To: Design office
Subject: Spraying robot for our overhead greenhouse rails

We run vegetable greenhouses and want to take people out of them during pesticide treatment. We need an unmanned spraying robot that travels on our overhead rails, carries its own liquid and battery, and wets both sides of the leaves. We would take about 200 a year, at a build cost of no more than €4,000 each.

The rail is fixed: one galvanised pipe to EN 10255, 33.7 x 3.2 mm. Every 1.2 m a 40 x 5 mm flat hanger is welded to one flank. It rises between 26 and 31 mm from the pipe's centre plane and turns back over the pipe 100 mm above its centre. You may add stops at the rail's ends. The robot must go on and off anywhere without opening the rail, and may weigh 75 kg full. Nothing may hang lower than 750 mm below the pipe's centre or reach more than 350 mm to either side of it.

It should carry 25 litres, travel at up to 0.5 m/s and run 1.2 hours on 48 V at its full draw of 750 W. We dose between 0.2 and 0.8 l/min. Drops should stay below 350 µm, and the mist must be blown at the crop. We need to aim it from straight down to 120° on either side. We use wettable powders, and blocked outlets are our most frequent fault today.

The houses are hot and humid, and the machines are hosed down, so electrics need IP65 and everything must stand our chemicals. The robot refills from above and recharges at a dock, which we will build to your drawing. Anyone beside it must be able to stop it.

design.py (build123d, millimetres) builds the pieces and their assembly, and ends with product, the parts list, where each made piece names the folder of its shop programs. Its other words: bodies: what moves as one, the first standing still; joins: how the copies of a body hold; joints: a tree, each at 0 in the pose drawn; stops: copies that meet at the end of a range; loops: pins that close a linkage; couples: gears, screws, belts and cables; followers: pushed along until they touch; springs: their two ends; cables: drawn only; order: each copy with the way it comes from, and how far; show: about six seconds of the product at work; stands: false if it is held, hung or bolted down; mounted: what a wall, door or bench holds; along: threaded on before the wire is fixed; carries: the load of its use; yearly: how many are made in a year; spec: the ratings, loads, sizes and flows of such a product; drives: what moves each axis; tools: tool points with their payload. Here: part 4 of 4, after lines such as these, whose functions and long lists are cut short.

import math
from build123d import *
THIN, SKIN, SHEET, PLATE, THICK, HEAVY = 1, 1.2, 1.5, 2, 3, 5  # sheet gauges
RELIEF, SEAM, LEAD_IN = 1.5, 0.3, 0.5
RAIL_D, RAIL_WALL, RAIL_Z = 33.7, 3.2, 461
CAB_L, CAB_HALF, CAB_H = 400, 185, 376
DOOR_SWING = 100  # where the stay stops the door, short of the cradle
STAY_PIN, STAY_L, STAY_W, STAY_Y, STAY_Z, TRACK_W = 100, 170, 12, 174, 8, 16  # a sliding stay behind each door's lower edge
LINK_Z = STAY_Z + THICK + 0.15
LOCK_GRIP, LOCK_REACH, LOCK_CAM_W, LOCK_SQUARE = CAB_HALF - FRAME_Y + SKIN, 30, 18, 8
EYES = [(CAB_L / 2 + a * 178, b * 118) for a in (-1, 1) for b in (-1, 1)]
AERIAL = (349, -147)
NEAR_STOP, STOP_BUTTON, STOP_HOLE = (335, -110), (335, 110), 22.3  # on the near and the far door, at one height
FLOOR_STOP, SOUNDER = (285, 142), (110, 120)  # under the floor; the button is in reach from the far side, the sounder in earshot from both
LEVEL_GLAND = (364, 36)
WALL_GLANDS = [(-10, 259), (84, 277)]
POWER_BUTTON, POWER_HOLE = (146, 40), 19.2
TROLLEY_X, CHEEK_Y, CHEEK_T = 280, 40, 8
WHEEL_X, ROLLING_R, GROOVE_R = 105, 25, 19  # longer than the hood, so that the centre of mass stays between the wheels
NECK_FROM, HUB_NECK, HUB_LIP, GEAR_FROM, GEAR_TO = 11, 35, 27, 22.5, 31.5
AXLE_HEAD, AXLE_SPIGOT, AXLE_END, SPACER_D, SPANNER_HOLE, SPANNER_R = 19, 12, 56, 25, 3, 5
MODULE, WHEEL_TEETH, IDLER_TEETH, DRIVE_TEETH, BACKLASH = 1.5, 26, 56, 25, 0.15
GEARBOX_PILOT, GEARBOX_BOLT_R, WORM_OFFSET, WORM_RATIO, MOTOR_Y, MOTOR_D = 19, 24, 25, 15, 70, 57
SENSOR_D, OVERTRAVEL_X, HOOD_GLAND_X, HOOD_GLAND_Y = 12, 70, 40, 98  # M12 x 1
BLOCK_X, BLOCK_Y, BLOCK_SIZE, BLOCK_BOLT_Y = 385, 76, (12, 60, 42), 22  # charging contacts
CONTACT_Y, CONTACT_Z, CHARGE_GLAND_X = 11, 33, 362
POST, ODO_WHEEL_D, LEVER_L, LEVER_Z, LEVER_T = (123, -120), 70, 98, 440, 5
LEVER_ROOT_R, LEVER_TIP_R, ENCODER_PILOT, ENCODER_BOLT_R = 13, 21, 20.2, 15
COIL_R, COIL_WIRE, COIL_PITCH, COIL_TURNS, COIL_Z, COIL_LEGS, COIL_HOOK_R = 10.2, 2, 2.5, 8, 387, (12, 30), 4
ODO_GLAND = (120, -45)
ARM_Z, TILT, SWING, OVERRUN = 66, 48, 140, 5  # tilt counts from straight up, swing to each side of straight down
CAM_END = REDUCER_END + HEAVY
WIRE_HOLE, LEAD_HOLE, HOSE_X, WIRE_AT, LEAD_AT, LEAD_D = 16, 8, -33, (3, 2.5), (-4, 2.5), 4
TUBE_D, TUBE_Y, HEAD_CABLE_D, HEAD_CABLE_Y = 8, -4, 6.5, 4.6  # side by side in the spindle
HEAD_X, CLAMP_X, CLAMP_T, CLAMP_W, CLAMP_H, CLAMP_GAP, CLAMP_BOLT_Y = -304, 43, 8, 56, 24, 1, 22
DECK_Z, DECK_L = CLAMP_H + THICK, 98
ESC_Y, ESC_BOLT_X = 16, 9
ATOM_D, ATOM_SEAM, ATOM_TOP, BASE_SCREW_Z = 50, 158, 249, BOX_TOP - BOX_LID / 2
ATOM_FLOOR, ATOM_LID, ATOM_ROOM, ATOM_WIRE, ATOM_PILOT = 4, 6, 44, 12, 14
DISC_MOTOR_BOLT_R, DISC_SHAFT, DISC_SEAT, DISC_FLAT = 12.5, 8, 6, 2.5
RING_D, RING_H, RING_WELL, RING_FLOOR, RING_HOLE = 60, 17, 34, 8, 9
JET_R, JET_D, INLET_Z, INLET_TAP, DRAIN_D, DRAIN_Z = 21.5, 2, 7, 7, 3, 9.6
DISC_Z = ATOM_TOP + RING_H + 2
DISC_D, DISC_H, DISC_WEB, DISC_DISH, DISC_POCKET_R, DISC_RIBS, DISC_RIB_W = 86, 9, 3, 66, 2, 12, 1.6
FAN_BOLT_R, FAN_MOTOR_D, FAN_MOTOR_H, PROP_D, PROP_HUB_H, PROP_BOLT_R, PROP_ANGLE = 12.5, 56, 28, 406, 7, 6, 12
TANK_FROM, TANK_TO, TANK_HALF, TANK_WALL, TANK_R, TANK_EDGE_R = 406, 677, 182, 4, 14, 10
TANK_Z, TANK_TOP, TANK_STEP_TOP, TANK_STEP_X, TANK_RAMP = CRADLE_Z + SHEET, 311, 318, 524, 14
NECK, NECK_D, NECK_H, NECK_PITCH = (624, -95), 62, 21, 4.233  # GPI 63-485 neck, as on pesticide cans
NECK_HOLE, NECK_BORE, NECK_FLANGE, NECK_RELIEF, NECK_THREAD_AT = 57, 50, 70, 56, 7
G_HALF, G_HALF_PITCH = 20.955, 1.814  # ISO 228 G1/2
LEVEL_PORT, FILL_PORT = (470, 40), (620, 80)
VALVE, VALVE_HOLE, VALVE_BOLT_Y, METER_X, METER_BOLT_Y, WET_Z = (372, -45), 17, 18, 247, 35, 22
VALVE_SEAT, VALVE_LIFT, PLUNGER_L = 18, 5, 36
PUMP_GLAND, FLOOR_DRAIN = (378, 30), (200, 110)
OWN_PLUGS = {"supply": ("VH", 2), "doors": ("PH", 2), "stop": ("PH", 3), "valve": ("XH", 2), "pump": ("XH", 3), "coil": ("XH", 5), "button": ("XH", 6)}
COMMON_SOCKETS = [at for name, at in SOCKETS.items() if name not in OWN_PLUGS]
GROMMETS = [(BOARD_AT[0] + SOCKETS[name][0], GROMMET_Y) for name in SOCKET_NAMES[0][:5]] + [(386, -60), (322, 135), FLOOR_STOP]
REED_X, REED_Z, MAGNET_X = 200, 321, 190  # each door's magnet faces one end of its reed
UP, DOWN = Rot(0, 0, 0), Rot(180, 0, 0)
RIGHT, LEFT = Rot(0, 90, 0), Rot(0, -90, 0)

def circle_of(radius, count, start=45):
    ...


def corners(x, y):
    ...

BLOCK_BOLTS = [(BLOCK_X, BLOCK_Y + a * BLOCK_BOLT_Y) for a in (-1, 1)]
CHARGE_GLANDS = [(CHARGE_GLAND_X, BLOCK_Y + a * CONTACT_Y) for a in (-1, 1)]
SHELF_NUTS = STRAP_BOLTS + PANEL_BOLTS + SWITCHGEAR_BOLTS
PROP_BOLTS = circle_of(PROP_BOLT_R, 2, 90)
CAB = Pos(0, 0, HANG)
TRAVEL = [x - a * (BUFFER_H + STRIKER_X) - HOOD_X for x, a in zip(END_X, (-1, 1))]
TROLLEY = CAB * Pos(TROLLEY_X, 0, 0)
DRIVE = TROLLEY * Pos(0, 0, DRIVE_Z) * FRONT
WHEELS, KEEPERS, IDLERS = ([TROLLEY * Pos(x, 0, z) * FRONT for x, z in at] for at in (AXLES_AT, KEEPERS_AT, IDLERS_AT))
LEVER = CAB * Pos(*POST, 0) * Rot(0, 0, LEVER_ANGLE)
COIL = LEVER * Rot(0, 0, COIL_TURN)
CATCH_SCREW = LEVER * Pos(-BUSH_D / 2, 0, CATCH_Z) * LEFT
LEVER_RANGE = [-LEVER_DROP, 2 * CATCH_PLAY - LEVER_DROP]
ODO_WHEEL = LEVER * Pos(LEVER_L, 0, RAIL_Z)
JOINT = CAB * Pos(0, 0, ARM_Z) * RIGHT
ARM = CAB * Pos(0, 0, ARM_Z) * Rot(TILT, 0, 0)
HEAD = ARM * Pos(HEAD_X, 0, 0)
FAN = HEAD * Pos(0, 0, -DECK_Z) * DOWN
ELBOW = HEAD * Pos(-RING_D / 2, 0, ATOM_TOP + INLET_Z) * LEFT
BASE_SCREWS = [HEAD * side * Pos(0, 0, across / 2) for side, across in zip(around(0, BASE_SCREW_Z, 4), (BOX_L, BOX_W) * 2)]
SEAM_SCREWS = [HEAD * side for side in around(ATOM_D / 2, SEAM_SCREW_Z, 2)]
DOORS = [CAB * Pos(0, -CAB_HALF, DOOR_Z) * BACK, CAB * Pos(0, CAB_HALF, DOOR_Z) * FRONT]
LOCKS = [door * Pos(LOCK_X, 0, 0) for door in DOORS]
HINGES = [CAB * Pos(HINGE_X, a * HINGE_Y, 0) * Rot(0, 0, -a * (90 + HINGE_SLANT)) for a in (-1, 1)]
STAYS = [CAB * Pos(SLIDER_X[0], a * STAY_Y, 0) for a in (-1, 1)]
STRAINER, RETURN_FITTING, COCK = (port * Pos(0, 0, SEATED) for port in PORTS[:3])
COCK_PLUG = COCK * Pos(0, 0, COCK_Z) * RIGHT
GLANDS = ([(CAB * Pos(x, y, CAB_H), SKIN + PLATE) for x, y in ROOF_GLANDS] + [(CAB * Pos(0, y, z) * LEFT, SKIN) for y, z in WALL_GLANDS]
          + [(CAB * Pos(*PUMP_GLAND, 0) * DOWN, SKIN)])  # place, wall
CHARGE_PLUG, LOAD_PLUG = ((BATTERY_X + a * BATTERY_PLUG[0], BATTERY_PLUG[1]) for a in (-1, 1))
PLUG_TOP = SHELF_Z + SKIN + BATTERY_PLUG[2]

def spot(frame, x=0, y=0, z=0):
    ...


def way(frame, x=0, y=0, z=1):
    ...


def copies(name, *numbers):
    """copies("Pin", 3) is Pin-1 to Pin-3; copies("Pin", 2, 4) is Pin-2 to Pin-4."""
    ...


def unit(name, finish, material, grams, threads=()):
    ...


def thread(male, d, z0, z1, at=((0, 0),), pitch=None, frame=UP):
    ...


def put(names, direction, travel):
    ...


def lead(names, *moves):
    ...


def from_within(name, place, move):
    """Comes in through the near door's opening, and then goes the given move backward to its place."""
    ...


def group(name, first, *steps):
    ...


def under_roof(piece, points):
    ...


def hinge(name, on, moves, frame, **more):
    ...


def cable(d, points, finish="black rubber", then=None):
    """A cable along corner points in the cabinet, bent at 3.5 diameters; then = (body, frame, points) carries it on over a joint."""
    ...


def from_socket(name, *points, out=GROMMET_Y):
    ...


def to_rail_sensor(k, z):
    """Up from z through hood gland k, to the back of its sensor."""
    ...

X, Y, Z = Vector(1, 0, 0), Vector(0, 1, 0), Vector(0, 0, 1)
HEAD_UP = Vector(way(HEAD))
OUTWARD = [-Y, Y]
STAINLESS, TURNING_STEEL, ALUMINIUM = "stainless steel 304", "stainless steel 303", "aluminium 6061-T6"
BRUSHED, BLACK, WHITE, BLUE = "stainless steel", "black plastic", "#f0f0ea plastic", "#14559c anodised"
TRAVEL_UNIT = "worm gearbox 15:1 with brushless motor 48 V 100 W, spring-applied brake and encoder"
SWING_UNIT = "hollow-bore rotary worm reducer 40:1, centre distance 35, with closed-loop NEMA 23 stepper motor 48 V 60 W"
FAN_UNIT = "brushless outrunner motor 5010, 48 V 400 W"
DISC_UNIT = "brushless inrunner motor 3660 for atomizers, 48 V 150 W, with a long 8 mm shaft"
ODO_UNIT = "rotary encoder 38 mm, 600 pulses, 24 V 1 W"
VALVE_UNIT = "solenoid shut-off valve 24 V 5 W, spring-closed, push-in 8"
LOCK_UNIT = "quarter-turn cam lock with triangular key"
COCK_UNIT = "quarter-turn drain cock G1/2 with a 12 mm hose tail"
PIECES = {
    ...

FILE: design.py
    "Hose grommet": unit("thin rubber grommet for 8 mm tube in a 10 mm hole", "black rubber", "rubber EPDM", 0.4),
    "Drain plug": unit("breather drain M12 x 1.5, IP66", BRUSHED, STAINLESS, 9, thread(True, 12, 0, -6, pitch=1.5)),
    "Drain nut": unit("gland lock nut M12 x 1.5", "nickel", "brass C360", 2, thread(False, 12, 0, 3, pitch=1.5)),
    "Lock body": unit(LOCK_UNIT, "chrome", "zinc", 36, thread(True, 22, 0, 18, pitch=1.5)),
    "Lock plug": unit(LOCK_UNIT, "chrome", "zinc", 23, thread(False, 5, LOCK_GRIP + THICK - SEAM, LOCK_GRIP - 9)),
    "Lock nut": unit("thin nut M22 x 1.5", "nickel", "brass C360", 8, thread(False, 22, 0, 4, pitch=1.5)),
    "Travel gearbox": unit(TRAVEL_UNIT, "aluminium", "aluminium A380", 550, thread(False, 5, CHEEK_Y, CHEEK_Y + 14, circle_of(GEARBOX_BOLT_R, 4))),
    "Travel shaft": unit(TRAVEL_UNIT, BRUSHED, "stainless steel 420", 95, thread(False, 5, GEAR_FROM + SEAM, GEAR_FROM + 14)),
    "Travel motor": unit(TRAVEL_UNIT, "black paint", ALUMINIUM, 750),
    "Travel brake": unit(TRAVEL_UNIT, "zinc steel", "mild steel S235", 280),
    "Travel encoder": unit(TRAVEL_UNIT, BLACK, "PA6", 45),
    "Swing reducer": unit(SWING_UNIT, "aluminium", "aluminium A380", 800),
    "Swing hub": unit(SWING_UNIT, BRUSHED, "stainless steel 420", 250),
    "Swing motor": unit(SWING_UNIT, "black paint", ALUMINIUM, 850),
    "Fan stator": unit(FAN_UNIT, "black paint", ALUMINIUM, 140, thread(False, 3, 0, 6, circle_of(FAN_BOLT_R, 4))),
    "Fan rotor": unit(FAN_UNIT, "black paint", ALUMINIUM, 85, thread(False, 3, FAN_MOTOR_H, 22, PROP_BOLTS)),
    "Disc stator": unit(DISC_UNIT, "black paint", ALUMINIUM, 170, thread(False, 3, 0, -8, circle_of(DISC_MOTOR_BOLT_R, 4))),
    "Disc rotor": unit(DISC_UNIT, BRUSHED, "stainless steel 420", 70, thread(True, 5, DISC_Z + DISC_H - 1, DISC_Z + DISC_H + 8)),
    "Propeller": unit("two-blade propeller 16 x 5.4 inch, fibre-filled nylon", "#4a4a4e plastic", "PA6-GF30", 40),
    "Fan controller": unit("brushless speed controller 48 V 20 A, potted", "dark grey paint", ALUMINIUM, 55, thread(False, 3, 0, 7, corners(ESC_BOLT_X, 0)[::2])),
    "Disc controller": unit("brushless speed controller 48 V 10 A, potted", "dark grey paint", ALUMINIUM, 50, thread(False, 3, 0, 7, corners(ESC_BOLT_X, 0)[::2])),
    "Feed elbow": unit("swivel push-in elbow M6 with sealing ring, for 8 mm tube", WHITE, "PP", 4, thread(True, 6, -1, -7)),
    "Odometer encoder": unit(ODO_UNIT, "dark grey paint", ALUMINIUM, 95, thread(False, 3, 0, -8, circle_of(ENCODER_BOLT_R, 3, 60))),
    "Odometer shaft": unit(ODO_UNIT, BRUSHED, TURNING_STEEL, 11),
    "Measuring wheel": unit("measuring wheel 70 with polyurethane tread", "#9a7a3c plastic", ALUMINIUM, 70, thread(False, 4, 8.5, 3, frame=Pos(0, 0, -10) * RIGHT)),
    "Marker sensor": unit("magnetic sensor M12 for either pole, 24 V 0.3 W", "nickel", "brass C360", 25, thread(True, SENSOR_D, 35, -5, pitch=1)),
    "Overtravel switch": unit("magnetic sensor M12, set to north or south pole, normally closed, 24 V 0.3 W", "nickel", "brass C360", 25,
                              thread(True, SENSOR_D, 35, -5, pitch=1)),
    **dict.fromkeys(["Marker nut", "Overtravel nut"], unit("sensor nut M12 x 1", "nickel", "brass C360", 4, thread(False, SENSOR_D, 0, 4, pitch=1))),
    "Home sensor": unit("flat inductive sensor 24 V 0.3 W", "#e0a020 plastic", "PBT-GF30", 8),
    "Door switch": unit("self-adhesive reed contact 24 V 1 A", WHITE, "ABS", 5),
    "Charging contact": unit("sprung charging contact M8, 15 A, nickel-plated", "nickel", "copper", 18, thread(True, 8, 0, -BLOCK_SIZE[0] - 4)),
    "Aerial": unit("cellular whip aerial with M6 stud", BLACK, "PA6", 15, thread(True, 6, 0, -12)),
    "Climate sensor": unit("temperature and humidity transmitter RS-485, 24 V 0.4 W", WHITE, "ASA", 170),
    "Range sensor": unit("laser range sensor on its bracket, 24 V 1 W", "#2a2e2c plastic", "PBT-GF30", 90),
    "Power button": unit("push button 19 mm, IP67, 24 V 2 A", "chrome", STAINLESS, 25, thread(True, 19, 0, -16, pitch=1)),
    "Power nut": unit("panel nut M19 x 1", "nickel", "brass C360", 3, thread(False, 19, 0, 3, pitch=1)),
    "Stop button": unit("emergency stop button 22 mm, normally closed, 24 V 3 A", "#c81e1e plastic", "PA6", 50, thread(True, 22, 0, -16, pitch=1.5)),
    "Sounder": unit("panel sounder 22 mm, IP65, 24 V 0.5 W", BLACK, "PA6", 20, thread(True, 22, 0, -16, pitch=1.5)),
    **dict.fromkeys(["Stop nut", "Sounder nut"], unit("thin nut M22 x 1.5", "nickel", "brass C360", 8, thread(False, 22, 0, 4, pitch=1.5))),
    "Battery": unit("lithium battery pack 48 V 24 Ah with protection board (BMS), fuse, thermistor, shrouded plugs and a one-way charging port",
                    "#24508c plastic", "ABS", 7200),
    "Modem": unit("cellular modem RS-485, 24 V 3 W", "dark grey paint", ALUMINIUM, 110),
    "Converter": unit("DC-DC converter 48 V to 24 V, 5 A, with a 3 A fuse in its input lead", "aluminium", ALUMINIUM, 130),
    "Travel driver": unit("brushless motor driver 48 V 10 A with brake output and forward and reverse limit inputs", "black paint", ALUMINIUM, 280),
    "Swing driver": unit("closed-loop stepper driver 48 V 5 A", "black paint", ALUMINIUM, 270),
    "Breaker": unit("two-pole DC circuit breaker and isolator switch 20 A", WHITE, "PA6", 200),
    "Contactor": unit("DC contactor 50 A with auxiliary contact, coil 24 V 3 W", BLACK, "PA6", 160),
    "Terminal block": unit("distribution block with 58 V blade fuses of 15, 7.5 and 5 A", "grey plastic", "PA6", 90),
    "Board socket": unit("keyed four-pole socket and plug JST XH, 3 A", WHITE, "PA6", 0.8),
    "Supply socket": unit("keyed two-pole socket and plug JST VH, 10 A", WHITE, "PA6", 1.5),
    "Doors socket": unit("keyed two-pole socket and plug JST PH, 2 A", WHITE, "PA6", 0.3),
    "Stop socket": unit("keyed three-pole socket and plug JST PH, 2 A", WHITE, "PA6", 0.4),
    "Valve socket": unit("keyed two-pole socket and plug JST XH, 3 A", WHITE, "PA6", 0.5),
    "Pump socket": unit("keyed three-pole socket and plug JST XH, 3 A", WHITE, "PA6", 0.6),
    "Coil socket": unit("keyed five-pole socket and plug JST XH, 3 A", WHITE, "PA6", 1),
    "Button socket": unit("keyed six-pole socket and plug JST XH, 3 A", WHITE, "PA6", 1.2),
    "Tank cap": unit("vented screw cap 63-485 with liner", WHITE, "PP", 21, thread(False, NECK_D, 3, NECK_H, pitch=NECK_PITCH)),
    "Strainer": unit("suction strainer G1/2, 80 mesh, push-in 12; it shuts itself when its bowl is taken off", BLACK, "PP", 40,
                     thread(True, G_HALF, 0, -12, pitch=G_HALF_PITCH)),
    "Return fitting": unit("non-return push-in fitting G1/2 for 10 mm tube", "#e2e0c4 plastic", "PP", 9, thread(True, G_HALF, 0, -12, pitch=G_HALF_PITCH)),
    "Drain cock": unit(COCK_UNIT, BLACK, "PP", 18, thread(True, G_HALF, 0, -12, pitch=G_HALF_PITCH)),
    "Cock plug": unit(COCK_UNIT, BLACK, "PP", 4),
    "Level probe": unit("capacitive level probe G1/2, 24 V 0.5 W", "grey plastic", "PP", 80, thread(True, G_HALF, 0, -12, pitch=G_HALF_PITCH)),
    "Fill coupling": unit("dock fill coupling G1/2 with check valve", WHITE, "PP", 15, thread(True, G_HALF, 0, -12, pitch=G_HALF_PITCH)),
    "Pump": unit("brushless metering pump 24 V 20 W, 0.1 to 1.5 l/min, with PWM speed input and relief bypass", BLACK, "PP", 280),
    "Valve plunger": unit(VALVE_UNIT, BRUSHED, "stainless steel 430", 20),
    "Valve": unit(VALVE_UNIT, BLACK, "PP", 100, thread(False, 4, 0, 10, corners(0, VALVE_BOLT_Y)[:2])),
    "Flow meter": unit("turbine flow meter 0.1 to 2 l/min, 24 V 0.3 W, push-in 8", WHITE, "PP", 60, thread(False, 4, 0, 10, corners(0, METER_BOLT_Y)[:2])),
    "Suction hose": {**unit("polyurethane hose 12 x 8", "#d8d8a0 plastic", "TPU", 10), "flexible": True},
    "Bypass hose": {**unit("polyurethane hose 10 x 7", "#e2e4cc plastic", "TPU", 16), "flexible": True},
    "Delivery hose": {**unit("polyurethane hose 8 x 5, long", "#e2e4cc plastic", "TPU", 15), "flexible": True},
    "Meter hose": {**unit("polyurethane hose 8 x 5, short", "#e2e4cc plastic", "TPU", 9), "flexible": True},
}
for piece, planned in {
    **dict.fromkeys(["Wheel axle", "Idler axle", "Keeper axle"], thread(True, 10, CHEEK_Y - 1, AXLE_END)),
    "Tank neck": thread(True, NECK_D, NECK_THREAD_AT, NECK_H, pitch=NECK_PITCH),
}.items():
    PIECES[piece]["threads"] = planned

DOOR_NAMES = ["near", "far"]
DOOR_PANS = ["Near door-1", "Far door-1"]
OWN_SOCKETS = {name: f"{name.capitalize()} socket" for name in OWN_PLUGS}
ALL_SOCKETS = [f"{piece}-1" for piece in OWN_SOCKETS.values()] + copies("Board socket", len(COMMON_SOCKETS))
LOWER_CRADLE_NUTS = copies("Cradle nut", 2) + copies("Cradle nut", 5, 6)
UPPER_CRADLE_NUTS = [copies("Cradle nut", 3, 4), copies("Cradle nut", 7, 8)]
BODIES = {
    "rail": ["Rail-1", "Rail hanger-1", *copies("Rail buffer", 2), *copies("Rail marker", 2), *copies("End plate", 2), *copies("Buffer nut", 2),
             *copies("Rail plug", 2)],
    "cabinet": [name for piece, count in {
        "Cabinet body": 1, "Tank wall": 1, "Roof": 1, "Load frame": 1, "Partition": 1, "Wall doubler": 1, "Door frame": 2, "Collar half": 4, "Skid": 2, "Hinge pin": 4,
        "Hinge plate": 2, "Hinge screw": 4, "Body nut": 8, "Cradle nut": 8, "Partition nut": len(SHELF_NUTS), "Hood nut": 4, "Door switch": 2,
        "Eye bolt": 4, "Eye nut": 4, "Gland": len(GLANDS), "Gland nut": len(GLANDS), "Grommet": len(GROMMETS),
        "Trolley plate": 1, "Trolley bolt": 4, "Trolley nut": 4, "Wheel axle": 2, "Wheel spacer": 2, "Axle nut": 6, "Wheel bearing inner": 4,
        "Idler axle": 2, "Gear case": 1, "Case screw": 3, "Sensor plate": 1, "Plate screw": 2, "Plate nut": 2, "Cross beam": 1,
        "Travel gearbox": 1, "Travel motor": 1, "Travel brake": 1, "Travel encoder": 1, "Gearbox screw": 4, "Motor seal": 1, "Keeper axle": 2,
        "Marker sensor": 1, "Marker nut": 1, "Overtravel switch": 2, "Overtravel nut": 2, "Hood half": 2, "Hood screw": 4,
        "Contact block": 1, "Charging contact": 2, "Block screw": 2, "Block nut": 2, "Odometer post": 1, "Post screw": 1, "Lever spring": 1,
        "Lever clip": 1, "Arm flange": 1, "Flange screw": 4, "Lip seal": 1, "Bearing housing": 1, "Bearing sleeve": 1, "Arm bearing outer": 2,
        "Swing reducer": 1, "Swing motor": 1, "Reducer screw": 4, "Stop plate": 1, "Bearing spring": 1, "Home sensor": 1, "Home screw": 2,
        "Cradle": 1, "Cradle screw": 8, "Tank": 1, "Tank neck": 1, "Tank cap": 1, "Tank boss": 5, "Strainer": 1, "Return fitting": 1, "Level probe": 1,
        "Fill coupling": 1, "Pump stud": 2, "Pump mount": 2, "Pump": 1, "Pump screw": 2, "Valve": 1, "Flow meter": 1, "Floor screw": 4,
        "Suction hose": 1, "Bypass hose": 1, "Delivery hose": 1, "Meter hose": 1, "Battery tray": 1, "Battery": 1, "Battery strap": 1,
        "Strap screw": 2, "Board plate": 1, "Partition screw": 9, "Standoff": 6, "Main board": 1, "Board screw": 6, "Board socket": len(COMMON_SOCKETS),
        "Module stud": 8, "Module nut": 8, "Modem": 1, "Converter": 1, "Travel driver": 1, "Swing driver": 1, "Breaker": 1, "Contactor": 1,
        "Terminal block": 1, "Climate sensor": 1, "Range sensor": 1, "Sensor screw": 4, "Power button": 1, "Power nut": 1,
        "Aerial": 1, "Aerial nut": 1, "Skid cap": 4, "Axle washer": 6, "Backing plate": 1, "Lever washer": 1, "Drain plug": 1, "Drain nut": 1,
        "Battery pad": 2, "Stay track": 2, **dict.fromkeys(OWN_SOCKETS.values(), 1), "Port seal": 3, "Drain cock": 1, "Stop button": 1, "Stop nut": 1,
        "Sounder": 1, "Sounder nut": 1, "Cradle doubler": 2}.items() for name in copies(piece, count)],
    **{f"wheel {k}": [f"Geared hub-{k}", f"Tyre-{k}", f"Wheel circlip-{k}", *copies("Wheel bearing outer", 2 * k - 1, 2 * k)] for k in (1, 2)},
    **{f"idler {k}": [f"Idler gear-{k}"] for k in (1, 2)},
    "drain cock": ["Cock plug-1"],
    "valve": ["Valve plunger-1"],
    "drive gear": ["Drive gear-1", "Travel shaft-1", "Gear washer-1", "Gear screw-1"],
    **{f"keeper {k}": [f"Keeper roller-{k}"] for k in (1, 2)},
    "odometer lever": ["Odometer lever-1", "Lever bush-1", "Catch screw-1", "Odometer encoder-1", *copies("Encoder screw", 3)],
    "measuring wheel": ["Measuring wheel-1", "Odometer shaft-1", "Wheel set screw-1"],
    "arm": [name for piece, count in {
        "Spindle": 1, "Arm bearing inner": 2, "Spindle circlip": 1, "Spindle key": 1, "Swing hub": 1, "Stop cam": 1, "Cam circlip": 1,
        "Arm tube": 1, "Crank stub": 1, "Guard tube": 1, "Tube plug": 1, "Clamp half": 4, "Head deck": 1, "Motor plate": 1, "Clamp screw": 4,
        "Clamp nut": 4, "Head box": 1, "Box insert": 4, "Box screw": 4, "Fan controller": 1, "Disc controller": 1, "Controller screw": 4,
        "Atomizer base": 1, "Base screw": 4, "Atomizer body": 1, "Disc stator": 1, "Feed ring": 1, "Ring screw": 4, "Ring washer": 4, "Feed elbow": 1,
        "Fan stator": 1, "Fan screw": 4, "Deck grommet": 1, "Hose grommet": 1, "Guard plug": 1,
        "Arm screw": 2, "Clamp pin": 4, "Wire grommet": 1, "Tube grommet": 1, "Lead grommet": 1, "Box gasket": 1, "Base seal": 1, "Seam screw": 2,
        "Foot seal": 1, "Shaft seal": 1, "Ring sleeve": 4, "Spindle seal": 1}.items() for name in copies(piece, count)],
    "propeller": ["Fan rotor-1", "Propeller-1", *copies("Propeller screw", 2)],
    "disc": ["Disc rotor-1", "Slinger-1", "Atomizer disc-1", "Disc washer-1", "Disc nut-1"],
    "near door": ["Near door-1", "Door gasket-1", "Door magnet-1", "Lock body-1", "Lock nut-1", "Stop button-3", "Stop nut-3", "Stay pin-1", "Stay clip-1"],
    "far door": ["Far door-1", "Door gasket-2", "Door magnet-2", "Lock body-2", "Lock nut-2", "Stop button-2", "Stop nut-2", "Stay pin-2", "Stay clip-2"],
    **{f"{side} stay": [f"Stay link-{k}", f"Stay slider-{k}", f"Stay washer-{k}"] for k, side in enumerate(DOOR_NAMES, 1)},
    **{f"{side} lock": [f"{piece}-{k}" for piece in ("Lock plug", "Lock cam", "Lock washer", "Lock screw")] for k, side in enumerate(DOOR_NAMES, 1)},
}

# Seams are TIG welds, laps are spot welds, and the tank's neck and bosses are spin-welded.
# Screws in tapped holes get thread locker, the tank's upper G1/2 threads get PTFE tape, and whatever is bolted through the
# cabinet's skin is bedded in sealant; none of these is listed
JOINS = [[name, host, how] for names, host, how in [
    (["Roof-1", "Partition-1", "Wall doubler-1", "Load frame-1", *copies("Door frame", 2), *copies("Skid", 2)], "Cabinet body-1", "weld"),
    (["Cabinet body-1", "Roof-1", "Partition-1", "Load frame-1", *copies("Door frame", 2)], "Tank wall-1", "weld"),
    (["Load frame-1", *copies("Door frame", 2), *copies("Hinge pin", 2)], "Roof-1", "weld"),
    (copies("Collar half", 2), "Door frame-1", "weld"), (copies("Collar half", 3, 4), "Door frame-2", "weld"),
    (["Hinge pin-3"], "Hinge plate-1", "weld"), (["Hinge pin-4"], "Hinge plate-2", "weld"),
    (["Cross beam-1", "Backing plate-1"], "Load frame-1", "weld"),
    *[([f"Cradle doubler-{k}"], host, "weld") for k in (1, 2) for host in ("Tank wall-1", f"Door frame-{k}")],
    (copies("Trolley nut", 2), "Cross beam-1", "weld"), (copies("Trolley nut", 3, 4), "Backing plate-1", "weld"),
    (["Crank stub-1"], "Arm tube-1", "weld"), (["Guard tube-1"], "Crank stub-1", "weld"),
    (["Tank neck-1", *copies("Tank boss", 5)], "Tank-1", "weld"), (["Tank-1"], "Cradle-1", "rests"),
    # Nuts, studs and standoffs, of the hardened grade for stainless, are clinched into their sheet, and the inserts are melted in
    (copies("Body nut", 8), "Cabinet body-1", "press"), (LOWER_CRADLE_NUTS, "Tank wall-1", "press"),
    *[(nuts, f"Cradle doubler-{k}", "press") for k, nuts in enumerate(UPPER_CRADLE_NUTS, 1)],
    (copies("Hood nut", 4) + copies("Plate nut", 2), "Load frame-1", "press"),
    (copies("Partition nut", len(SHELF_NUTS)), "Partition-1", "press"), (copies("Pump stud", 2), "Cradle-1", "press"),
    (copies("Standoff", 6) + copies("Module stud", 8), "Board plate-1", "press"), (copies("Box insert", 4), "Head box-1", "press"),
    (["Lever bush-1"], "Odometer lever-1", "press"), (["Lip seal-1"], "Arm flange-1", "press"),
    (["Shaft seal-1"], "Atomizer body-1", "press"), (["Deck grommet-1"], "Head deck-1", "press"),
    (["Tube plug-1"], "Arm tube-1", "press"), (["Guard plug-1"], "Guard tube-1", "press"), (copies("Rail plug", 2), "Rail-1", "press"),
    *[([f"Clamp pin-{k}"], host, "press") for k in range(1, 5) for host in (f"Clamp half-{k}", "Motor plate-1" if k > 2 else "Head deck-1")],
    (["Rail hanger-1", *copies("End plate", 2)], "Rail-1", "weld"), (["Wall doubler-1", *copies("Door frame", 2)], "Partition-1", "weld"),
    (copies("Skid cap", 2), "Skid-1", "weld"), (copies("Skid cap", 3, 4), "Skid-2", "weld"),
    (ALL_SOCKETS, "Main board-1", "solder"),
    # Hoses are held by the collets of push-in fittings
    (["Suction hose-1", "Bypass hose-1", "Delivery hose-1"], "Pump-1", "press"), (["Delivery hose-1", "Meter hose-1"], "Valve-1", "press"),
    (["Suction hose-1"], "Strainer-1", "press"), (["Bypass hose-1"], "Return fitting-1", "press"), (["Meter hose-1"], "Flow meter-1", "press"),
    (["Motor seal-1"], "Roof-1", "glue"), (["Spindle seal-1"], "Spindle-1", "glue"), (copies("Battery pad", 2), "Battery strap-1", "glue"),
    (copies("Rail marker", 2), "Rail-1", "glue"),
    *[([f"Stay {piece}-{k}"], host, "weld") for k, pan in enumerate(DOOR_PANS, 1)
      for piece, host in (("track", f"Door frame-{k}"), ("slider", f"Stay link-{k}"), ("pin", pan))],
    *[([f"Tyre-{k}"], f"Geared hub-{k}", "overmould") for k in (1, 2)],
    *[([f"Door gasket-{k}", f"Door magnet-{k}"], DOOR_PANS[k - 1], "glue") for k in (1, 2)],
    *[([f"Door switch-{k}"], f"Door frame-{k}", "glue") for k in (1, 2)],
] for name in names]

TOP_SPEED = 3000 / 60 / WORM_RATIO * DRIVE_TEETH / WHEEL_TEETH * 2 * math.pi * ROLLING_R  # mm/s at 3,000 rpm
JOINTS = [
    {"name": "travel", "type": "slide", "on": "rail", "moves": "cabinet", "at": spot(TROLLEY, z=RAIL_Z), "axis": list(X), "range": TRAVEL},
    hinge("swing", "cabinet", "arm", JOINT, range=[180 - SWING - TILT, 180 + SWING - TILT]),
    hinge("propeller", "arm", "propeller", FAN),
    hinge("disc", "arm", "disc", HEAD * Pos(0, 0, ATOM_TOP)),
    # The valve's own coil and spring move its plunger.
    {"name": "valve", "type": "slide", "on": "cabinet", "moves": "valve", "at": spot(CAB, *VALVE, WET_Z), "axis": list(Z), "range": [0, VALVE_LIFT]},
    hinge("drive gear", "cabinet", "drive gear", DRIVE),
    *[hinge(f"{name} {k}", "cabinet", f"{name} {k}", axle)
      for name, axles in (("wheel", WHEELS), ("idler", IDLERS), ("keeper", KEEPERS)) for k, axle in enumerate(axles, 1)],
    hinge("drain cock", "cabinet", "drain cock", COCK_PLUG, range=[0, 90]),
    hinge("odometer lever", "cabinet", "odometer lever", LEVER * Pos(0, 0, LEVER_Z), range=LEVER_RANGE),
    hinge("measuring wheel", "odometer lever", "measuring wheel", ODO_WHEEL),
    # The pins of hinges and stays are greased. A wave washer clamps each stay's slider to its track, so the door stays where it is put.
    *[hinge(f"{side} door", "cabinet", f"{side} door", place * turn, range=[0, DOOR_SWING], after={f"{side} lock": 90},
            holds_by=[f"Stay washer-{k}", f"Stay track-{k}"]) for k, side, place, turn in zip((1, 2), DOOR_NAMES, HINGES, (UP, DOWN))],
    *[hinge(f"{side} stay", f"{side} door", f"{side} stay", stay * Pos(STAY_L, 0, LINK_Z)) for side, stay in zip(DOOR_NAMES, STAYS)],
    *[hinge(f"{side} lock", f"{side} door", f"{side} lock", lock * turn, range=[0, 90]) for side, lock, turn in zip(DOOR_NAMES, LOCKS, (UP, DOWN))],
]


def axle_steps(name, k, *moves):
    """A wheel, idler or keeper goes into the trolley plate on its axle, and gets nut k."""
    return [lead(f"@{name}", *moves, 90 * Y), put(f"Axle washer-{k}", -Y, 25), put(f"Axle nut-{k}", -Y, 25)]


def wheel_steps(k):
    return [group(f"wheel {k}", f"Geared hub-{k}", put(f"Tyre-{k}", Y, 40),
                  *[put([f"Wheel bearing inner-{n}", f"Wheel bearing outer-{n}"], Y, 35) for n in (2 * k, 2 * k - 1)],
                  put(f"Wheel circlip-{k}", Y, 15), put(f"Wheel axle-{k}", Y, 75), put(f"Wheel spacer-{k}", -Y, 55)),
            *axle_steps(f"wheel {k}", k)]


def idler_steps(k):
    return [group(f"idler {k}", f"Idler axle-{k}", put(f"Idler gear-{k}", -Y, 40)), *axle_steps(f"idler {k}", k + 2)]

def keeper_steps(k, out):
    return [group(f"keeper {k}", f"Keeper axle-{k}", put(f"Keeper roller-{k}", -Y, 80)), *axle_steps(f"keeper {k}", k + 4, 26 * Y, 45 * out)]


def door_steps(k, *more):
    """Door k is hooked behind the frame by its cam, raised onto the upper pin, and caught by the lower one; it is opened for the stay's clip."""
    out = OUTWARD[k - 1]
    return [group(f"door {k}", DOOR_PANS[k - 1], put(f"Stay pin-{k}", Z, 30),
                  put([f"Door gasket-{k}", f"Door magnet-{k}"], -out, 30), put([f"Lock body-{k}", f"Lock plug-{k}"], out, 35),
                  put(f"Lock nut-{k}", -out, 35), put(f"Lock cam-{k}", -out, 15), put(f"Lock washer-{k}", -out, 15), put(f"Lock screw-{k}", -out, 20), *more),
            lead(f"@door {k}", -6 * Z, 15 * X, 60 * out),
            group(f"hinge {k}", f"Hinge plate-{k}", put(f"Hinge pin-{k + 2}", Z, 10)), put(f"@hinge {k}", -Z, 45),
            put(copies("Hinge screw", 2 * k - 1, 2 * k), -Z, 40), put(f"Stay clip-{k}", -X, 20)]


def end_steps(k, out):
    return [put(f"Rail buffer-{k}", -out, 30), put([f"Buffer nut-{k}", f"Rail plug-{k}"], out, 20)]


# Cables and the tube through the arm are drawn in as each unit is fitted, and have no steps
ORDER = [
    # the welded cabinet
    {"put": ["Cabinet body-1"]}, put(copies("Body nut", 4), Z, 10), put(copies("Body nut", 5, 8), X, 10),
    *[group(f"doubler {k}", f"Cradle doubler-{k}", put(nuts, -X, 10)) for k, nuts in enumerate(UPPER_CRADLE_NUTS, 1)],
    group("tank wall", "Tank wall-1", put(LOWER_CRADLE_NUTS, -X, 10), put("@doubler 1", -X, 20), put("@doubler 2", -X, 20)), put("@tank wall", X, 30),
    put("Wall doubler-1", X, 30), put(copies("Skid", 2), -Z, 30), *[put(copies("Skid cap", 4)[k::2], OUTWARD[k], 20) for k in (0, 1)],
    group("partition", "Partition-1", put(copies("Partition nut", len(SHELF_NUTS)), -Z, 10)), put("@partition", -Y, 400),
    put("Door frame-1", -Y, 60), put("Door frame-2", Y, 60),
    group("beam", "Cross beam-1", put(copies("Trolley nut", 2), -Z, 25)), group("backing", "Backing plate-1", put(copies("Trolley nut", 3, 4), -Z, 25)),
    group("roof", "Roof-1", put(copies("Hinge pin", 2), -Z, 15), put("Load frame-1", -Z, 60), put(copies("Hood nut", 4) + copies("Plate nut", 2), -Z, 60),
          put("@beam", -Z, 60), put("@backing", -Z, 60)),
    put("@roof", Z, 80),
    *[put(f"Collar half-{k}", OUTWARD[k > 2], 40) for k in range(1, 5)],
    *[step for k in (1, 2) for step in (group(f"stay {k}", f"Stay track-{k}", put(f"Stay washer-{k}", -Z, 15), put(f"Stay slider-{k}", -Z, 15),
                                              put(f"Stay link-{k}", Z, 15)),
                                        put(f"@stay {k}", OUTWARD[k - 1], 40))],
    put(copies("Grommet", len(GROMMETS)), Z, 15),
    *[step for k, (place, _) in enumerate(GLANDS, 1)
      for step in (put(f"Gland-{k}", way(place), 40), from_within(f"Gland nut-{k}", place, Vector(way(place, z=-90))))],
    put(copies("Eye bolt", 4), Z, 30), *under_roof("Eye nut", EYES), put("Aerial-1", Z, 60), *under_roof("Aerial nut", [AERIAL]),
    put("Power button-1", -X, 60), put("Power nut-1", X, 45), put("Drain plug-1", -Z, 40), lead("Drain nut-1", 60 * Z, 120 * Y),
    lead("Door switch-1", 15 * Y, -40 * Z, -100 * Y), lead("Door switch-2", -15 * Y, -40 * Z, 100 * Y), put("Motor seal-1", Z, 130),

    # the trolley
    group("trolley", "Trolley plate-1",
          put(["Travel gearbox-1", "Travel shaft-1", "Travel motor-1", "Travel brake-1", "Travel encoder-1"], -Y, 80),
          put(copies("Gearbox screw", 4), Y, 30), lead("Drive gear-1", 60 * Y), put("Gear washer-1", Y, 60), put("Gear screw-1", Y, 60),
          *idler_steps(1), *idler_steps(2), put("Gear case-1", Y, 60), put(copies("Case screw", 3), Y, 60)),
    put("@trolley", Z, 260), put(copies("Trolley bolt", 4), Z, 180), *wheel_steps(1), *wheel_steps(2),
    group("contacts", "Contact block-1", put(copies("Charging contact", 2), X, 35)), put("@contacts", X, 70),
    put(copies("Block screw", 2), Z, 160), *under_roof("Block nut", BLOCK_BOLTS),

    # the odometer
    put("Odometer post-1", Z, 150), *under_roof("Post screw", [POST]), put("Lever spring-1", Z, 150),
    group("odometer", "Odometer lever-1", put("Lever bush-1", -Z, 15), put(["Odometer encoder-1", "Odometer shaft-1"], -Z, 50),
          put(copies("Encoder screw", 3), Z, 35), put("Measuring wheel-1", Z, 30), put("Wheel set screw-1", way(ODO_WHEEL, 1, 0, 0), 40)),
    put("@odometer", Z, 120), put("Catch screw-1", way(CATCH_SCREW), 20), put("Lever washer-1", Z, 80), put("Lever clip-1", way(LEVER, -1, 0, 0), 20),

    # the swing drive is built on the bench and goes in whole, through the far door's opening; flange and arm follow from outside
    group("swing drive", "Bearing housing-1", put(["Arm bearing inner-2", "Arm bearing outer-2"], -X, 100), put("Bearing sleeve-1", -X, 90),
          put(["Arm bearing inner-1", "Arm bearing outer-1"], -X, 30), put("Spindle-1", -X, 180), put("Spindle circlip-1", X, 90),
          put("Spindle key-1", HEAD_UP, 50), put(["Swing reducer-1", "Swing hub-1", "Swing motor-1"], X, 80), put("Stop cam-1", X, 20),
          put("Cam circlip-1", X, 20), put("Stop plate-1", X, 20), put(copies("Reducer screw", 4), X, 80), put("Home sensor-1", X, 20),
          put(copies("Home screw", 2), X, 25), put("Spindle seal-1", X, 20)),
    lead("@swing drive", 92 * X, 8 * Z, 260 * Y), put("Bearing spring-1", -X, 80),
    group("flange", "Arm flange-1", put("Lip seal-1", -X, 20)), put("@flange", -X, 80), put(copies("Flange screw", 4), -X, 40),
    group("arm", "Arm tube-1", put("Crank stub-1", -HEAD_UP, 30), put("Guard tube-1", -X, 50), put(["Wire grommet-1", "Tube grommet-1"], HEAD_UP, 15),
          put("Lead grommet-1", -HEAD_UP, 15), put(["Tube plug-1", "Guard plug-1"], -X, 25)),
    put("@arm", -X, 60), put(copies("Arm screw", 2), way(ARM, 0, 1, 0), 30),

    # the wet bay and the electrics
    lead(["Valve-1", "Valve plunger-1"], 45 * Z, -40 * X, -200 * Y), lead("Flow meter-1", 30 * Z, -260 * Y), put(copies("Floor screw", 4), -Z, 45),
    lead("Meter hose-1", -14 * Y, 20 * Z, -20 * X, -200 * Y),
    put(["Stop button-1", "Sounder-1"], -Z, 70), lead(["Stop nut-1", "Sounder nut-1"], 50 * Z, 120 * Y),
    group("panel", "Board plate-1", put(copies("Standoff", 6) + copies("Module stud", 4), Y, 80), put(copies("Module stud", 5, 8), -Y, 25),
          group("board", "Main board-1", put(ALL_SOCKETS, -Y, 15)), put("@board", -Y, 25), put(copies("Board screw", 6), -Y, 25),
          put(["Modem-1", "Converter-1"], -Y, 30), put(copies("Module nut", 4), -Y, 40),
          put(["Travel driver-1", "Swing driver-1"], Y, 70), put(copies("Module nut", 5, 8), Y, 70)),
    lead("@panel", 3 * Z, 220 * Y), put(["Breaker-1", "Contactor-1", "Terminal block-1"], -Y, 140),
    lead(copies("Partition screw", 3), 20 * Z, 150 * Y), lead(copies("Partition screw", 4, 9), 88 * Z, -180 * Y),
    group("battery", "Battery tray-1", put("Battery-1", Z, 30), put(copies("Battery pad", 2), Z, 30), put("Battery strap-1", Z, 170)),
    put("@battery", -Y, 340), *[lead(f"Strap screw-{k}", 20 * Z, 80 * OUTWARD[k - 1]) for k in (1, 2)],
    put(["Climate sensor-1", "Range sensor-1"], -X, 40), put(copies("Sensor screw", 4), -X, 60),
    *door_steps(1, put("Stop button-3", -Y, 70), put("Stop nut-3", Y, 55)),
    *door_steps(2, put("Stop button-2", Y, 70), put("Stop nut-2", -Y, 55)),

    # cradle, tank and pump
    group("cradle", "Cradle-1", put(copies("Pump stud", 2), Z, 220), put(copies("Pump mount", 2), -Z, 20), put("Pump-1", -Z, 30), put(copies("Pump screw", 2), -Z, 70)),
    put("@cradle", X, 50), put(copies("Cradle screw", 8), X, 25),
    group("tank", "Tank-1", put(copies("Tank boss", 3), -Z, 15), put(["Tank neck-1", *copies("Tank boss", 4, 5)], Z, 30),
          put("Level probe-1", Z, 320), put(["Fill coupling-1", "Tank cap-1"], Z, 50)),
    lead("@tank", 150 * Z, 300 * X), put(copies("Port seal", 3), -Z, 25), put(["Strainer-1", "Return fitting-1"], -Z, 25), put(["Drain cock-1", "Cock plug-1"], -Z, 25),
    *[{"put": [hose], "in_place": "threaded"} for hose in ("Suction hose-1", "Bypass hose-1", "Delivery hose-1")],  # bent and pushed home

    # the head: its parts are pushed together without turning, and the deck shuts the box once the motor's leads are on their controller
    group("atomizer", "Atomizer body-1", put(["Disc stator-1", "Disc rotor-1"], -HEAD_UP, 140), put("Shaft seal-1", HEAD_UP, 45), put("Feed ring-1", HEAD_UP, 45),
          put("Feed elbow-1", -X, 15), put(copies("Ring sleeve", 4), HEAD_UP, 35),
          put(copies("Ring washer", 4), HEAD_UP, 35), put(copies("Ring screw", 4), HEAD_UP, 50), put("Slinger-1", HEAD_UP, 35),
          put("Atomizer disc-1", HEAD_UP, 35), put("Disc washer-1", HEAD_UP, 15), put("Disc nut-1", HEAD_UP, 15)),
    group("deck", "Head deck-1", put(["Deck grommet-1", "Hose grommet-1"], HEAD_UP, 15), put("Box gasket-1", HEAD_UP, 15), put("Fan controller-1", HEAD_UP, 15),
          lead("Disc controller-1", 3 * HEAD_UP, way(HEAD, 0, -50, 0)), put(copies("Controller screw", 4), -HEAD_UP, 15),
          put(copies("Clamp pin", 2), -HEAD_UP, 15), put(copies("Clamp half", 2), -HEAD_UP, 30)),
    group("base", "Atomizer base-1", put("Foot seal-1", -HEAD_UP, 15)),
    group("head", "Head box-1", put(copies("Box insert", 4), -HEAD_UP, 15), put("@base", HEAD_UP, 30),
          *[put(f"Base screw-{k}", way(screw), 25) for k, screw in enumerate(BASE_SCREWS, 1)], put("Base seal-1", HEAD_UP, 15), put("@atomizer", HEAD_UP, 25),
          *[put(f"Seam screw-{k}", way(screw), 20) for k, screw in enumerate(SEAM_SCREWS, 1)],
          put("@deck", -HEAD_UP, 75), put(copies("Box screw", 4), -HEAD_UP, 40)),
    put("@head", HEAD_UP, 30),
    group("fan", "Motor plate-1", put(copies("Clamp pin", 3, 4), HEAD_UP, 15), put(copies("Clamp half", 3, 4), HEAD_UP, 30),
          put(["Fan stator-1", "Fan rotor-1"], -HEAD_UP, 15), put(copies("Fan screw", 4), HEAD_UP, 40)),
    put("@fan", -HEAD_UP, 25), put(copies("Clamp screw", 4), -HEAD_UP, 70), put(copies("Clamp nut", 4), HEAD_UP, 20),
    put("Propeller-1", -HEAD_UP, 20), put(copies("Propeller screw", 2), -HEAD_UP, 20),

    group("rail", "Rail-1", put(["Rail hanger-1", *copies("End plate", 2)], Y, 40), put(copies("Rail marker", 2), Y, 80), *end_steps(1, -X), *end_steps(2, X)),
    lead("@rail", -6 * Z, 300 * Y), *keeper_steps(1, -X), *keeper_steps(2, X),
    group("sensors", "Sensor plate-1", put(["Marker sensor-1", *copies("Overtravel switch", 2)], Y, 50), put(["Marker nut-1", *copies("Overtravel nut", 2)], Y, 50)),
    put("@sensors", Z, 180), put(copies("Plate screw", 2), Z, 160),
    *[lead(f"Hood half-{k}", 8 * out, 160 * Z) for k, out in enumerate(OUTWARD, 1)], put(copies("Hood screw", 4), Z, 150),
]

product = {
    "name": "Overhead-rail greenhouse mist sprayer",
    "yearly": 200,
    "pieces": PIECES,
    "bodies": BODIES,
    "joins": JOINS,
    "joints": JOINTS,
    "stops": [*[{"joint": "travel", "at": end, "between": ["Sensor plate-1", f"Rail buffer-{k}"]} for k, end in enumerate(TRAVEL, 1)],
              *[{"joint": "odometer lever", "at": end, "between": ["Catch screw-1", "Odometer post-1"]} for end in LEVER_RANGE],
              *[{"joint": f"{side} door", "at": DOOR_SWING, "between": [f"Stay slider-{k}", f"Stay track-{k}"]} for k, side in enumerate(DOOR_NAMES, 1)],
              *[{"joint": "valve", "at": lift, "between": ["Valve plunger-1", "Valve-1"]} for lift in (0, VALVE_LIFT)]],
    "loops": [{"between": ["cabinet", f"{side} stay"], "type": "slot", "at": spot(stay, z=STAY_Z + THICK / 2), "axis": list(Z), "along": list(X)}
              for side, stay in zip(DOOR_NAMES, STAYS)],
    "couples": [
        {"follows": "wheel 1", "drive": "travel", "friction": True, "between": ["Tyre-1", "Rail-1"]},
        {"follows": "idler 1", "drive": "wheel 1", "ratio": -WHEEL_TEETH / IDLER_TEETH, "between": ["Idler gear-1", "Geared hub-1"]},
        {"follows": "drive gear", "drive": "idler 1", "ratio": -IDLER_TEETH / DRIVE_TEETH, "between": ["Drive gear-1", "Idler gear-1"]},
        {"follows": "idler 2", "drive": "drive gear", "ratio": -DRIVE_TEETH / IDLER_TEETH, "between": ["Idler gear-2", "Drive gear-1"]},
        {"follows": "wheel 2", "drive": "idler 2", "ratio": -IDLER_TEETH / WHEEL_TEETH, "between": ["Geared hub-2", "Idler gear-2"]},
        {"follows": "measuring wheel", "drive": "travel", "friction": True, "between": ["Measuring wheel-1", "Rail-1"]},
    ],
    "followers": [{"joint": "odometer lever", "between": ["Measuring wheel-1", "Rail-1"], "toward": -1}],
    "springs": [{"copy": "Lever spring-1", "from": ["cabinet", spot(COIL, -COIL_LEGS[0], -COIL_R, CAB_H + 1)],
                 "to": ["odometer lever", spot(COIL, COIL_LEGS[1], -COIL_R, LEVER_Z + LEVER_T)]}],
    "drives": [
        # 0.32 N m x 15 x 0.75 x 0.94, geared 25:26 onto a 25 mm radius, gives 140 N. The driver ramps at 0.4 m/s2; empty and on a wet
        # rail the tyres slip at about 110 N
        {"joint": "travel", "by": ["Travel gearbox-1", "Travel shaft-1"], "rated": 120, "peak": 240, "speed": round(TOP_SPEED), "brake": True},
        # 0.5 N m at speed and 1 N m at most, x 40 x 0.5; the worm holds without power
        {"joint": "swing", "by": ["Swing reducer-1", "Swing hub-1"], "rated": 10, "peak": 20, "speed": 45},
        {"joint": "propeller", "by": ["Fan stator-1", "Fan rotor-1"], "rated": 0.6, "peak": 0.8, "speed": 30000},
        # top speed up to 1 l/min; the controller slows the disc for more
        {"joint": "disc", "by": ["Disc stator-1", "Disc rotor-1"], "rated": 0.08, "peak": 0.15, "speed": 108000},
    ],
    "tools": [{"on": "Tank-1", "at": spot(CAB, (TANK_FROM + TANK_TO) / 2, 0, TANK_Z + TANK_WALL), "payload_kg": 25},
              {"on": "Feed ring-1", "at": spot(HEAD, z=DISC_Z), "payload_kg": 0}],
    # 48 V, 20 A: battery > breaker > contactor > fused terminal block > travel driver (5 A peak, 7.5 A fuse; it also feeds the brake and
    #   reads the motor's encoder), swing driver (3 A, 5 A fuse; it reads the stepper's encoder) and, through the arm on the 15 A fuse, the
    #   fan (11 A peak) and disc (4 A) controllers. The cables from the terminal block also carry the RS-485 pair.
    #   The two contacts charge the battery at 5 A through its BMS, and are dead away from the dock.
    # 24 V, 2 A: breaker > converter > main board, which switches pump, valve, sounder and contactor coil, and feeds the modem and every
    #   sensor from the socket of its name. It sets the dose by the pump's PWM input, against the flow meter. 5 V, 0.1 A: made on the board.
    #   The overtravel switches take fused 24 V from the bus socket, by the terminal block and a core of the travel driver's cable.
    # The power button only wakes the controller, and the breaker isolates. A run is started by phone, after five seconds of the sounder.
    # All three stop buttons and both door switches lie in series with the contactor's coil, the pump's relay and the valve.
    # The strip at the rail's +x end shows its north pole, the other its south. The marker sensor reads both. Each overtravel switch
    #   opens only at the end where it trails that sensor, and blocks only that direction at the travel driver, so the robot can back off.
    # The head's cable is rated for torsion. It is laid untwisted with the head straight down, and an untied loop under the partition takes the swing.
    # A lead is threaded through its gland or grommet with bare crimp contacts, which then click into their plug.
    "cables": [
        cable(8, [(*LOAD_PLUG, PLUG_TOP), (*LOAD_PLUG, 308), (197, -100, 308), (197, -100, 215)], "red rubber"),  # battery to breaker
        cable(8, [(205, -135, 215), (205, -135, 250), (262, -135, 250), (262, -135, 205)], "red rubber"),  # breaker to contactor
        cable(8, [(277, -122, 205), (277, -122, 240), (336, -122, 240), (336, -122, 180)], "red rubber"),  # contactor to terminal block
        cable(5, [(212, -88, 215), (212, -88, 272), (220, -45, 272), (220, -2, 272)], "red rubber"),  # breaker to converter
        cable(6, [(342, -102, 180), (342, -102, 215), (394, -102, 215), (394, 110, 215), (226, 110, 215), (226, 74, 215)]),  # to travel driver
        cable(6, [(340, -90, 180), (340, -90, 204), (378, -90, 204), (378, 100, 204), (322, 100, 204), (322, 74, 204)]),  # to swing driver
        cable(6, [(226, 74, 255), (226, 105, 255), (205, 105, 316), (205, -70, 316), (276.6, -70, 316)]),  # travel motor, brake, encoder
        cable(6, [(322, 74, 185), (322, 135, 185), (322, 135, 101), (155.5, 135, 101)]),  # swing motor, encoder
        cable(HEAD_CABLE_D, [(349, -136, 180), (349, -136, 232), (386, -60, 232), (386, -60, 100), (386, -130, 100), (90, -130, 100),
                             (90, -70, 80), (300, -70, 72), (300, 0, 72)],
              then=("arm", ARM, [(200, HEAD_CABLE_Y, 0), (-64, HEAD_CABLE_Y, 0), (-184, HEAD_CABLE_Y, -7), (-250, WIRE_AT[1], -10),
                                 *[(HEAD_X + WIRE_AT[0], WIRE_AT[1], z) for z in (-10, DECK_Z + 30)]])),  # head
        cable(4, [], then=("arm", HEAD, [(0, 0, DECK_Z + 40), (0, 0, DECK_Z + 50)])),  # fan controller to disc controller
        cable(LEAD_D, [], then=("arm", HEAD, [(*LEAD_AT, DECK_Z + 30), (*LEAD_AT, -DECK_Z)])),  # fan motor
        cable(4, [], then=("arm", HEAD, [(0, 0, DECK_Z + 60), (0, 0, ATOM_TOP - ATOM_LID - 60)])),  # disc motor
        cable(TUBE_D, [(METER_X, 33, WET_Z), (METER_X, 110, WET_Z), (340, 110, 40), (340, -3, 62), (270, -3, 62)], "#ecece0 plastic",
              then=("arm", HEAD, [(500, TUBE_Y, 0), (240, TUBE_Y, 0), (120, -7, -7), (24, -7, -7), (HOSE_X, 0, -9), (HOSE_X, 0, 40), (-46, 0, 125),
                                  (-39, 0, 205), (-39, 0, ATOM_TOP + INLET_Z - 12)])),  # liquid tube to the atomizer
        *[cable(4, [(BLOCK_X - BLOCK_SIZE[0] / 2 - 4, y, CAB_H + CONTACT_Z), (x, y, CAB_H + CONTACT_Z), (x, y, 350), (CHARGE_PLUG[0] + pole, y, 350),
                    *[(CHARGE_PLUG[0] + pole, CHARGE_PLUG[1], z) for z in (350, PLUG_TOP)]], finish)
          for (x, y), pole, finish in zip(CHARGE_GLANDS, (4, -4), ("red rubber", "black rubber"))],  # charging contacts
        cable(3, [(349, -2, 240), (349, -40, 240), (349, -40, 320), (*AERIAL, 320), (*AERIAL, CAB_H - 12)]),  # aerial
        *[cable(4, points, "grey rubber") for points in [
            from_socket("supply", 252, (268, -30, 272), (268, -2, 272), out=-30),
            from_socket("bus", 205, (330, -86, 205), (330, -86, 180), out=-40),
            from_socket("modem", (344, -22, 222), (344, -2, 222), out=-22),
            from_socket("coil", 226, (272, -104, 226), (272, -104, 205), out=-50),
            from_socket("button", 120, (197, 146, 120), (197, *POWER_BUTTON), (34, *POWER_BUTTON)),
            [(34, 141, 45), (55, 141, 45), (*SOUNDER, 58), (*SOUNDER, 30)],  # on to the sounder
            from_socket("home", 98, (185, -4, 98), (CAM_END + 7, -4, 98)),
            from_socket("flow", 90, (235, -12, 60), (235, -12, 39.2)),
            from_socket("valve", 120, (245, -45, 120), (*VALVE, 120), (*VALVE, 73.2)),
            from_socket("pump", 120, (261, 30, 120), (*PUMP_GLAND, 120), (*PUMP_GLAND, -49), (429, 30, -49), (429, 8, -49)),
            from_socket("climate", 328, (28, -10, 328), (28, *WALL_GLANDS[0]), (-30, *WALL_GLANDS[0]), (-30, -10, 278), out=-22),
            from_socket("range", 335, (28, 84, 335), (28, *WALL_GLANDS[1]), (-30, *WALL_GLANDS[1]), (-30, 84, 310), out=-22),
            from_socket("marker", 335, *to_rail_sensor(1, 335), out=-22),
            from_socket("level", 345, (*LEVEL_GLAND, 345), (*LEVEL_GLAND, 406), (420, LEVEL_GLAND[1], 406), (420, 40, 345), (LEVEL_PORT[0] - 14, 40, 345), out=-22),
            from_socket("doors", 306, (235, -37, 306), (235, -125, 306), (208, -135, REED_Z), (208, -155.8, REED_Z), out=-37),
            [(192, -155.8, REED_Z), (192, 155.8, REED_Z)],  # on to the far door's switch
        ]],
        cable(4, from_socket("stop", 330, (290, 70, 330), (300, 95, 290), out=-22), "yellow rubber",
              then=("far door", DOORS[1], [(*STOP_BUTTON, 70), (*STOP_BUTTON, 45)])),
        cable(4, [(*FLOOR_STOP, 45), (*FLOOR_STOP, 235), (300, 100, 262)], "yellow rubber",
              then=("far door", DOORS[1] * Pos(0, -6, 0), [(*STOP_BUTTON, 70), (*STOP_BUTTON, 45)])),  # from the floor's stop button to the far door's
        cable(4, [(215, -159.8, REED_Z), (290, -159.8, REED_Z), (290, -115, REED_Z), (290, -115, 262)], "yellow rubber",
              then=("near door", DOORS[0], [(*NEAR_STOP, 70), (*NEAR_STOP, 45)])),  # from the near door's switch to its stop button
        cable(4, [(215, 74, 238), *to_rail_sensor(0, 238)], "yellow rubber"),  # overtravel switches to travel driver
        cable(4, [(236, 74, 238), (236, 112, 238), (236, 112, 342), *to_rail_sensor(2, 342)], "yellow rubber"),
        cable(4, from_socket("odometer", 343, (*ODO_GLAND, 343), (*ODO_GLAND, 415), (ODO_GLAND[0], -15, 415), out=-22),
              then=("odometer lever", CAB, [(88, -15, 415), (88, -50, 415), (71.4, -50, 415)])),  # a bight under the rail takes the lever's swing
    ],
    "order": ORDER,
    "show": [
        {"move": {"travel": -150, "swing": 40, "propeller": 1440, "disc": 2880, "valve": VALVE_LIFT}, "seconds": 1, "steady": True},
        {"move": {"travel": -1100, "swing": 255, "propeller": 7200, "disc": 14400}, "seconds": 4.8, "steady": True},
        {"move": {"travel": -1150, "swing": 225, "propeller": 7920, "disc": 15840, "valve": 0}, "seconds": 0.7, "steady": True},
    ],
    "stands": False,
    "mounted": ["Rail-1"],
    "carries": [{"on": ["Tank-1"], "newtons": 250}],
    "spec": {"grams": 40700, "volts": 48, "watts": 750, "ip": 65, "run_hours": 1.2,
             "loads": [{"in": "Delivery hose-1", "bar": 2}],
             # The tube through the arm, among the cables, joins the first flow to the second.
             "flows": [{"of": "water", "bar": 2, "in": spot(STRAINER), "out": spot(CAB, METER_X, 30, WET_Z),
                        "open": {"valve": VALVE_LIFT}, "shut": {"valve": 0}, "bore": 4},
                       {"of": "water", "bar": 0.5, "in": spot(ELBOW, -10, 0, 9), "out": spot(HEAD, -JET_R, 0, ATOM_TOP + RING_H - 1), "bore": 1.5}]},
}
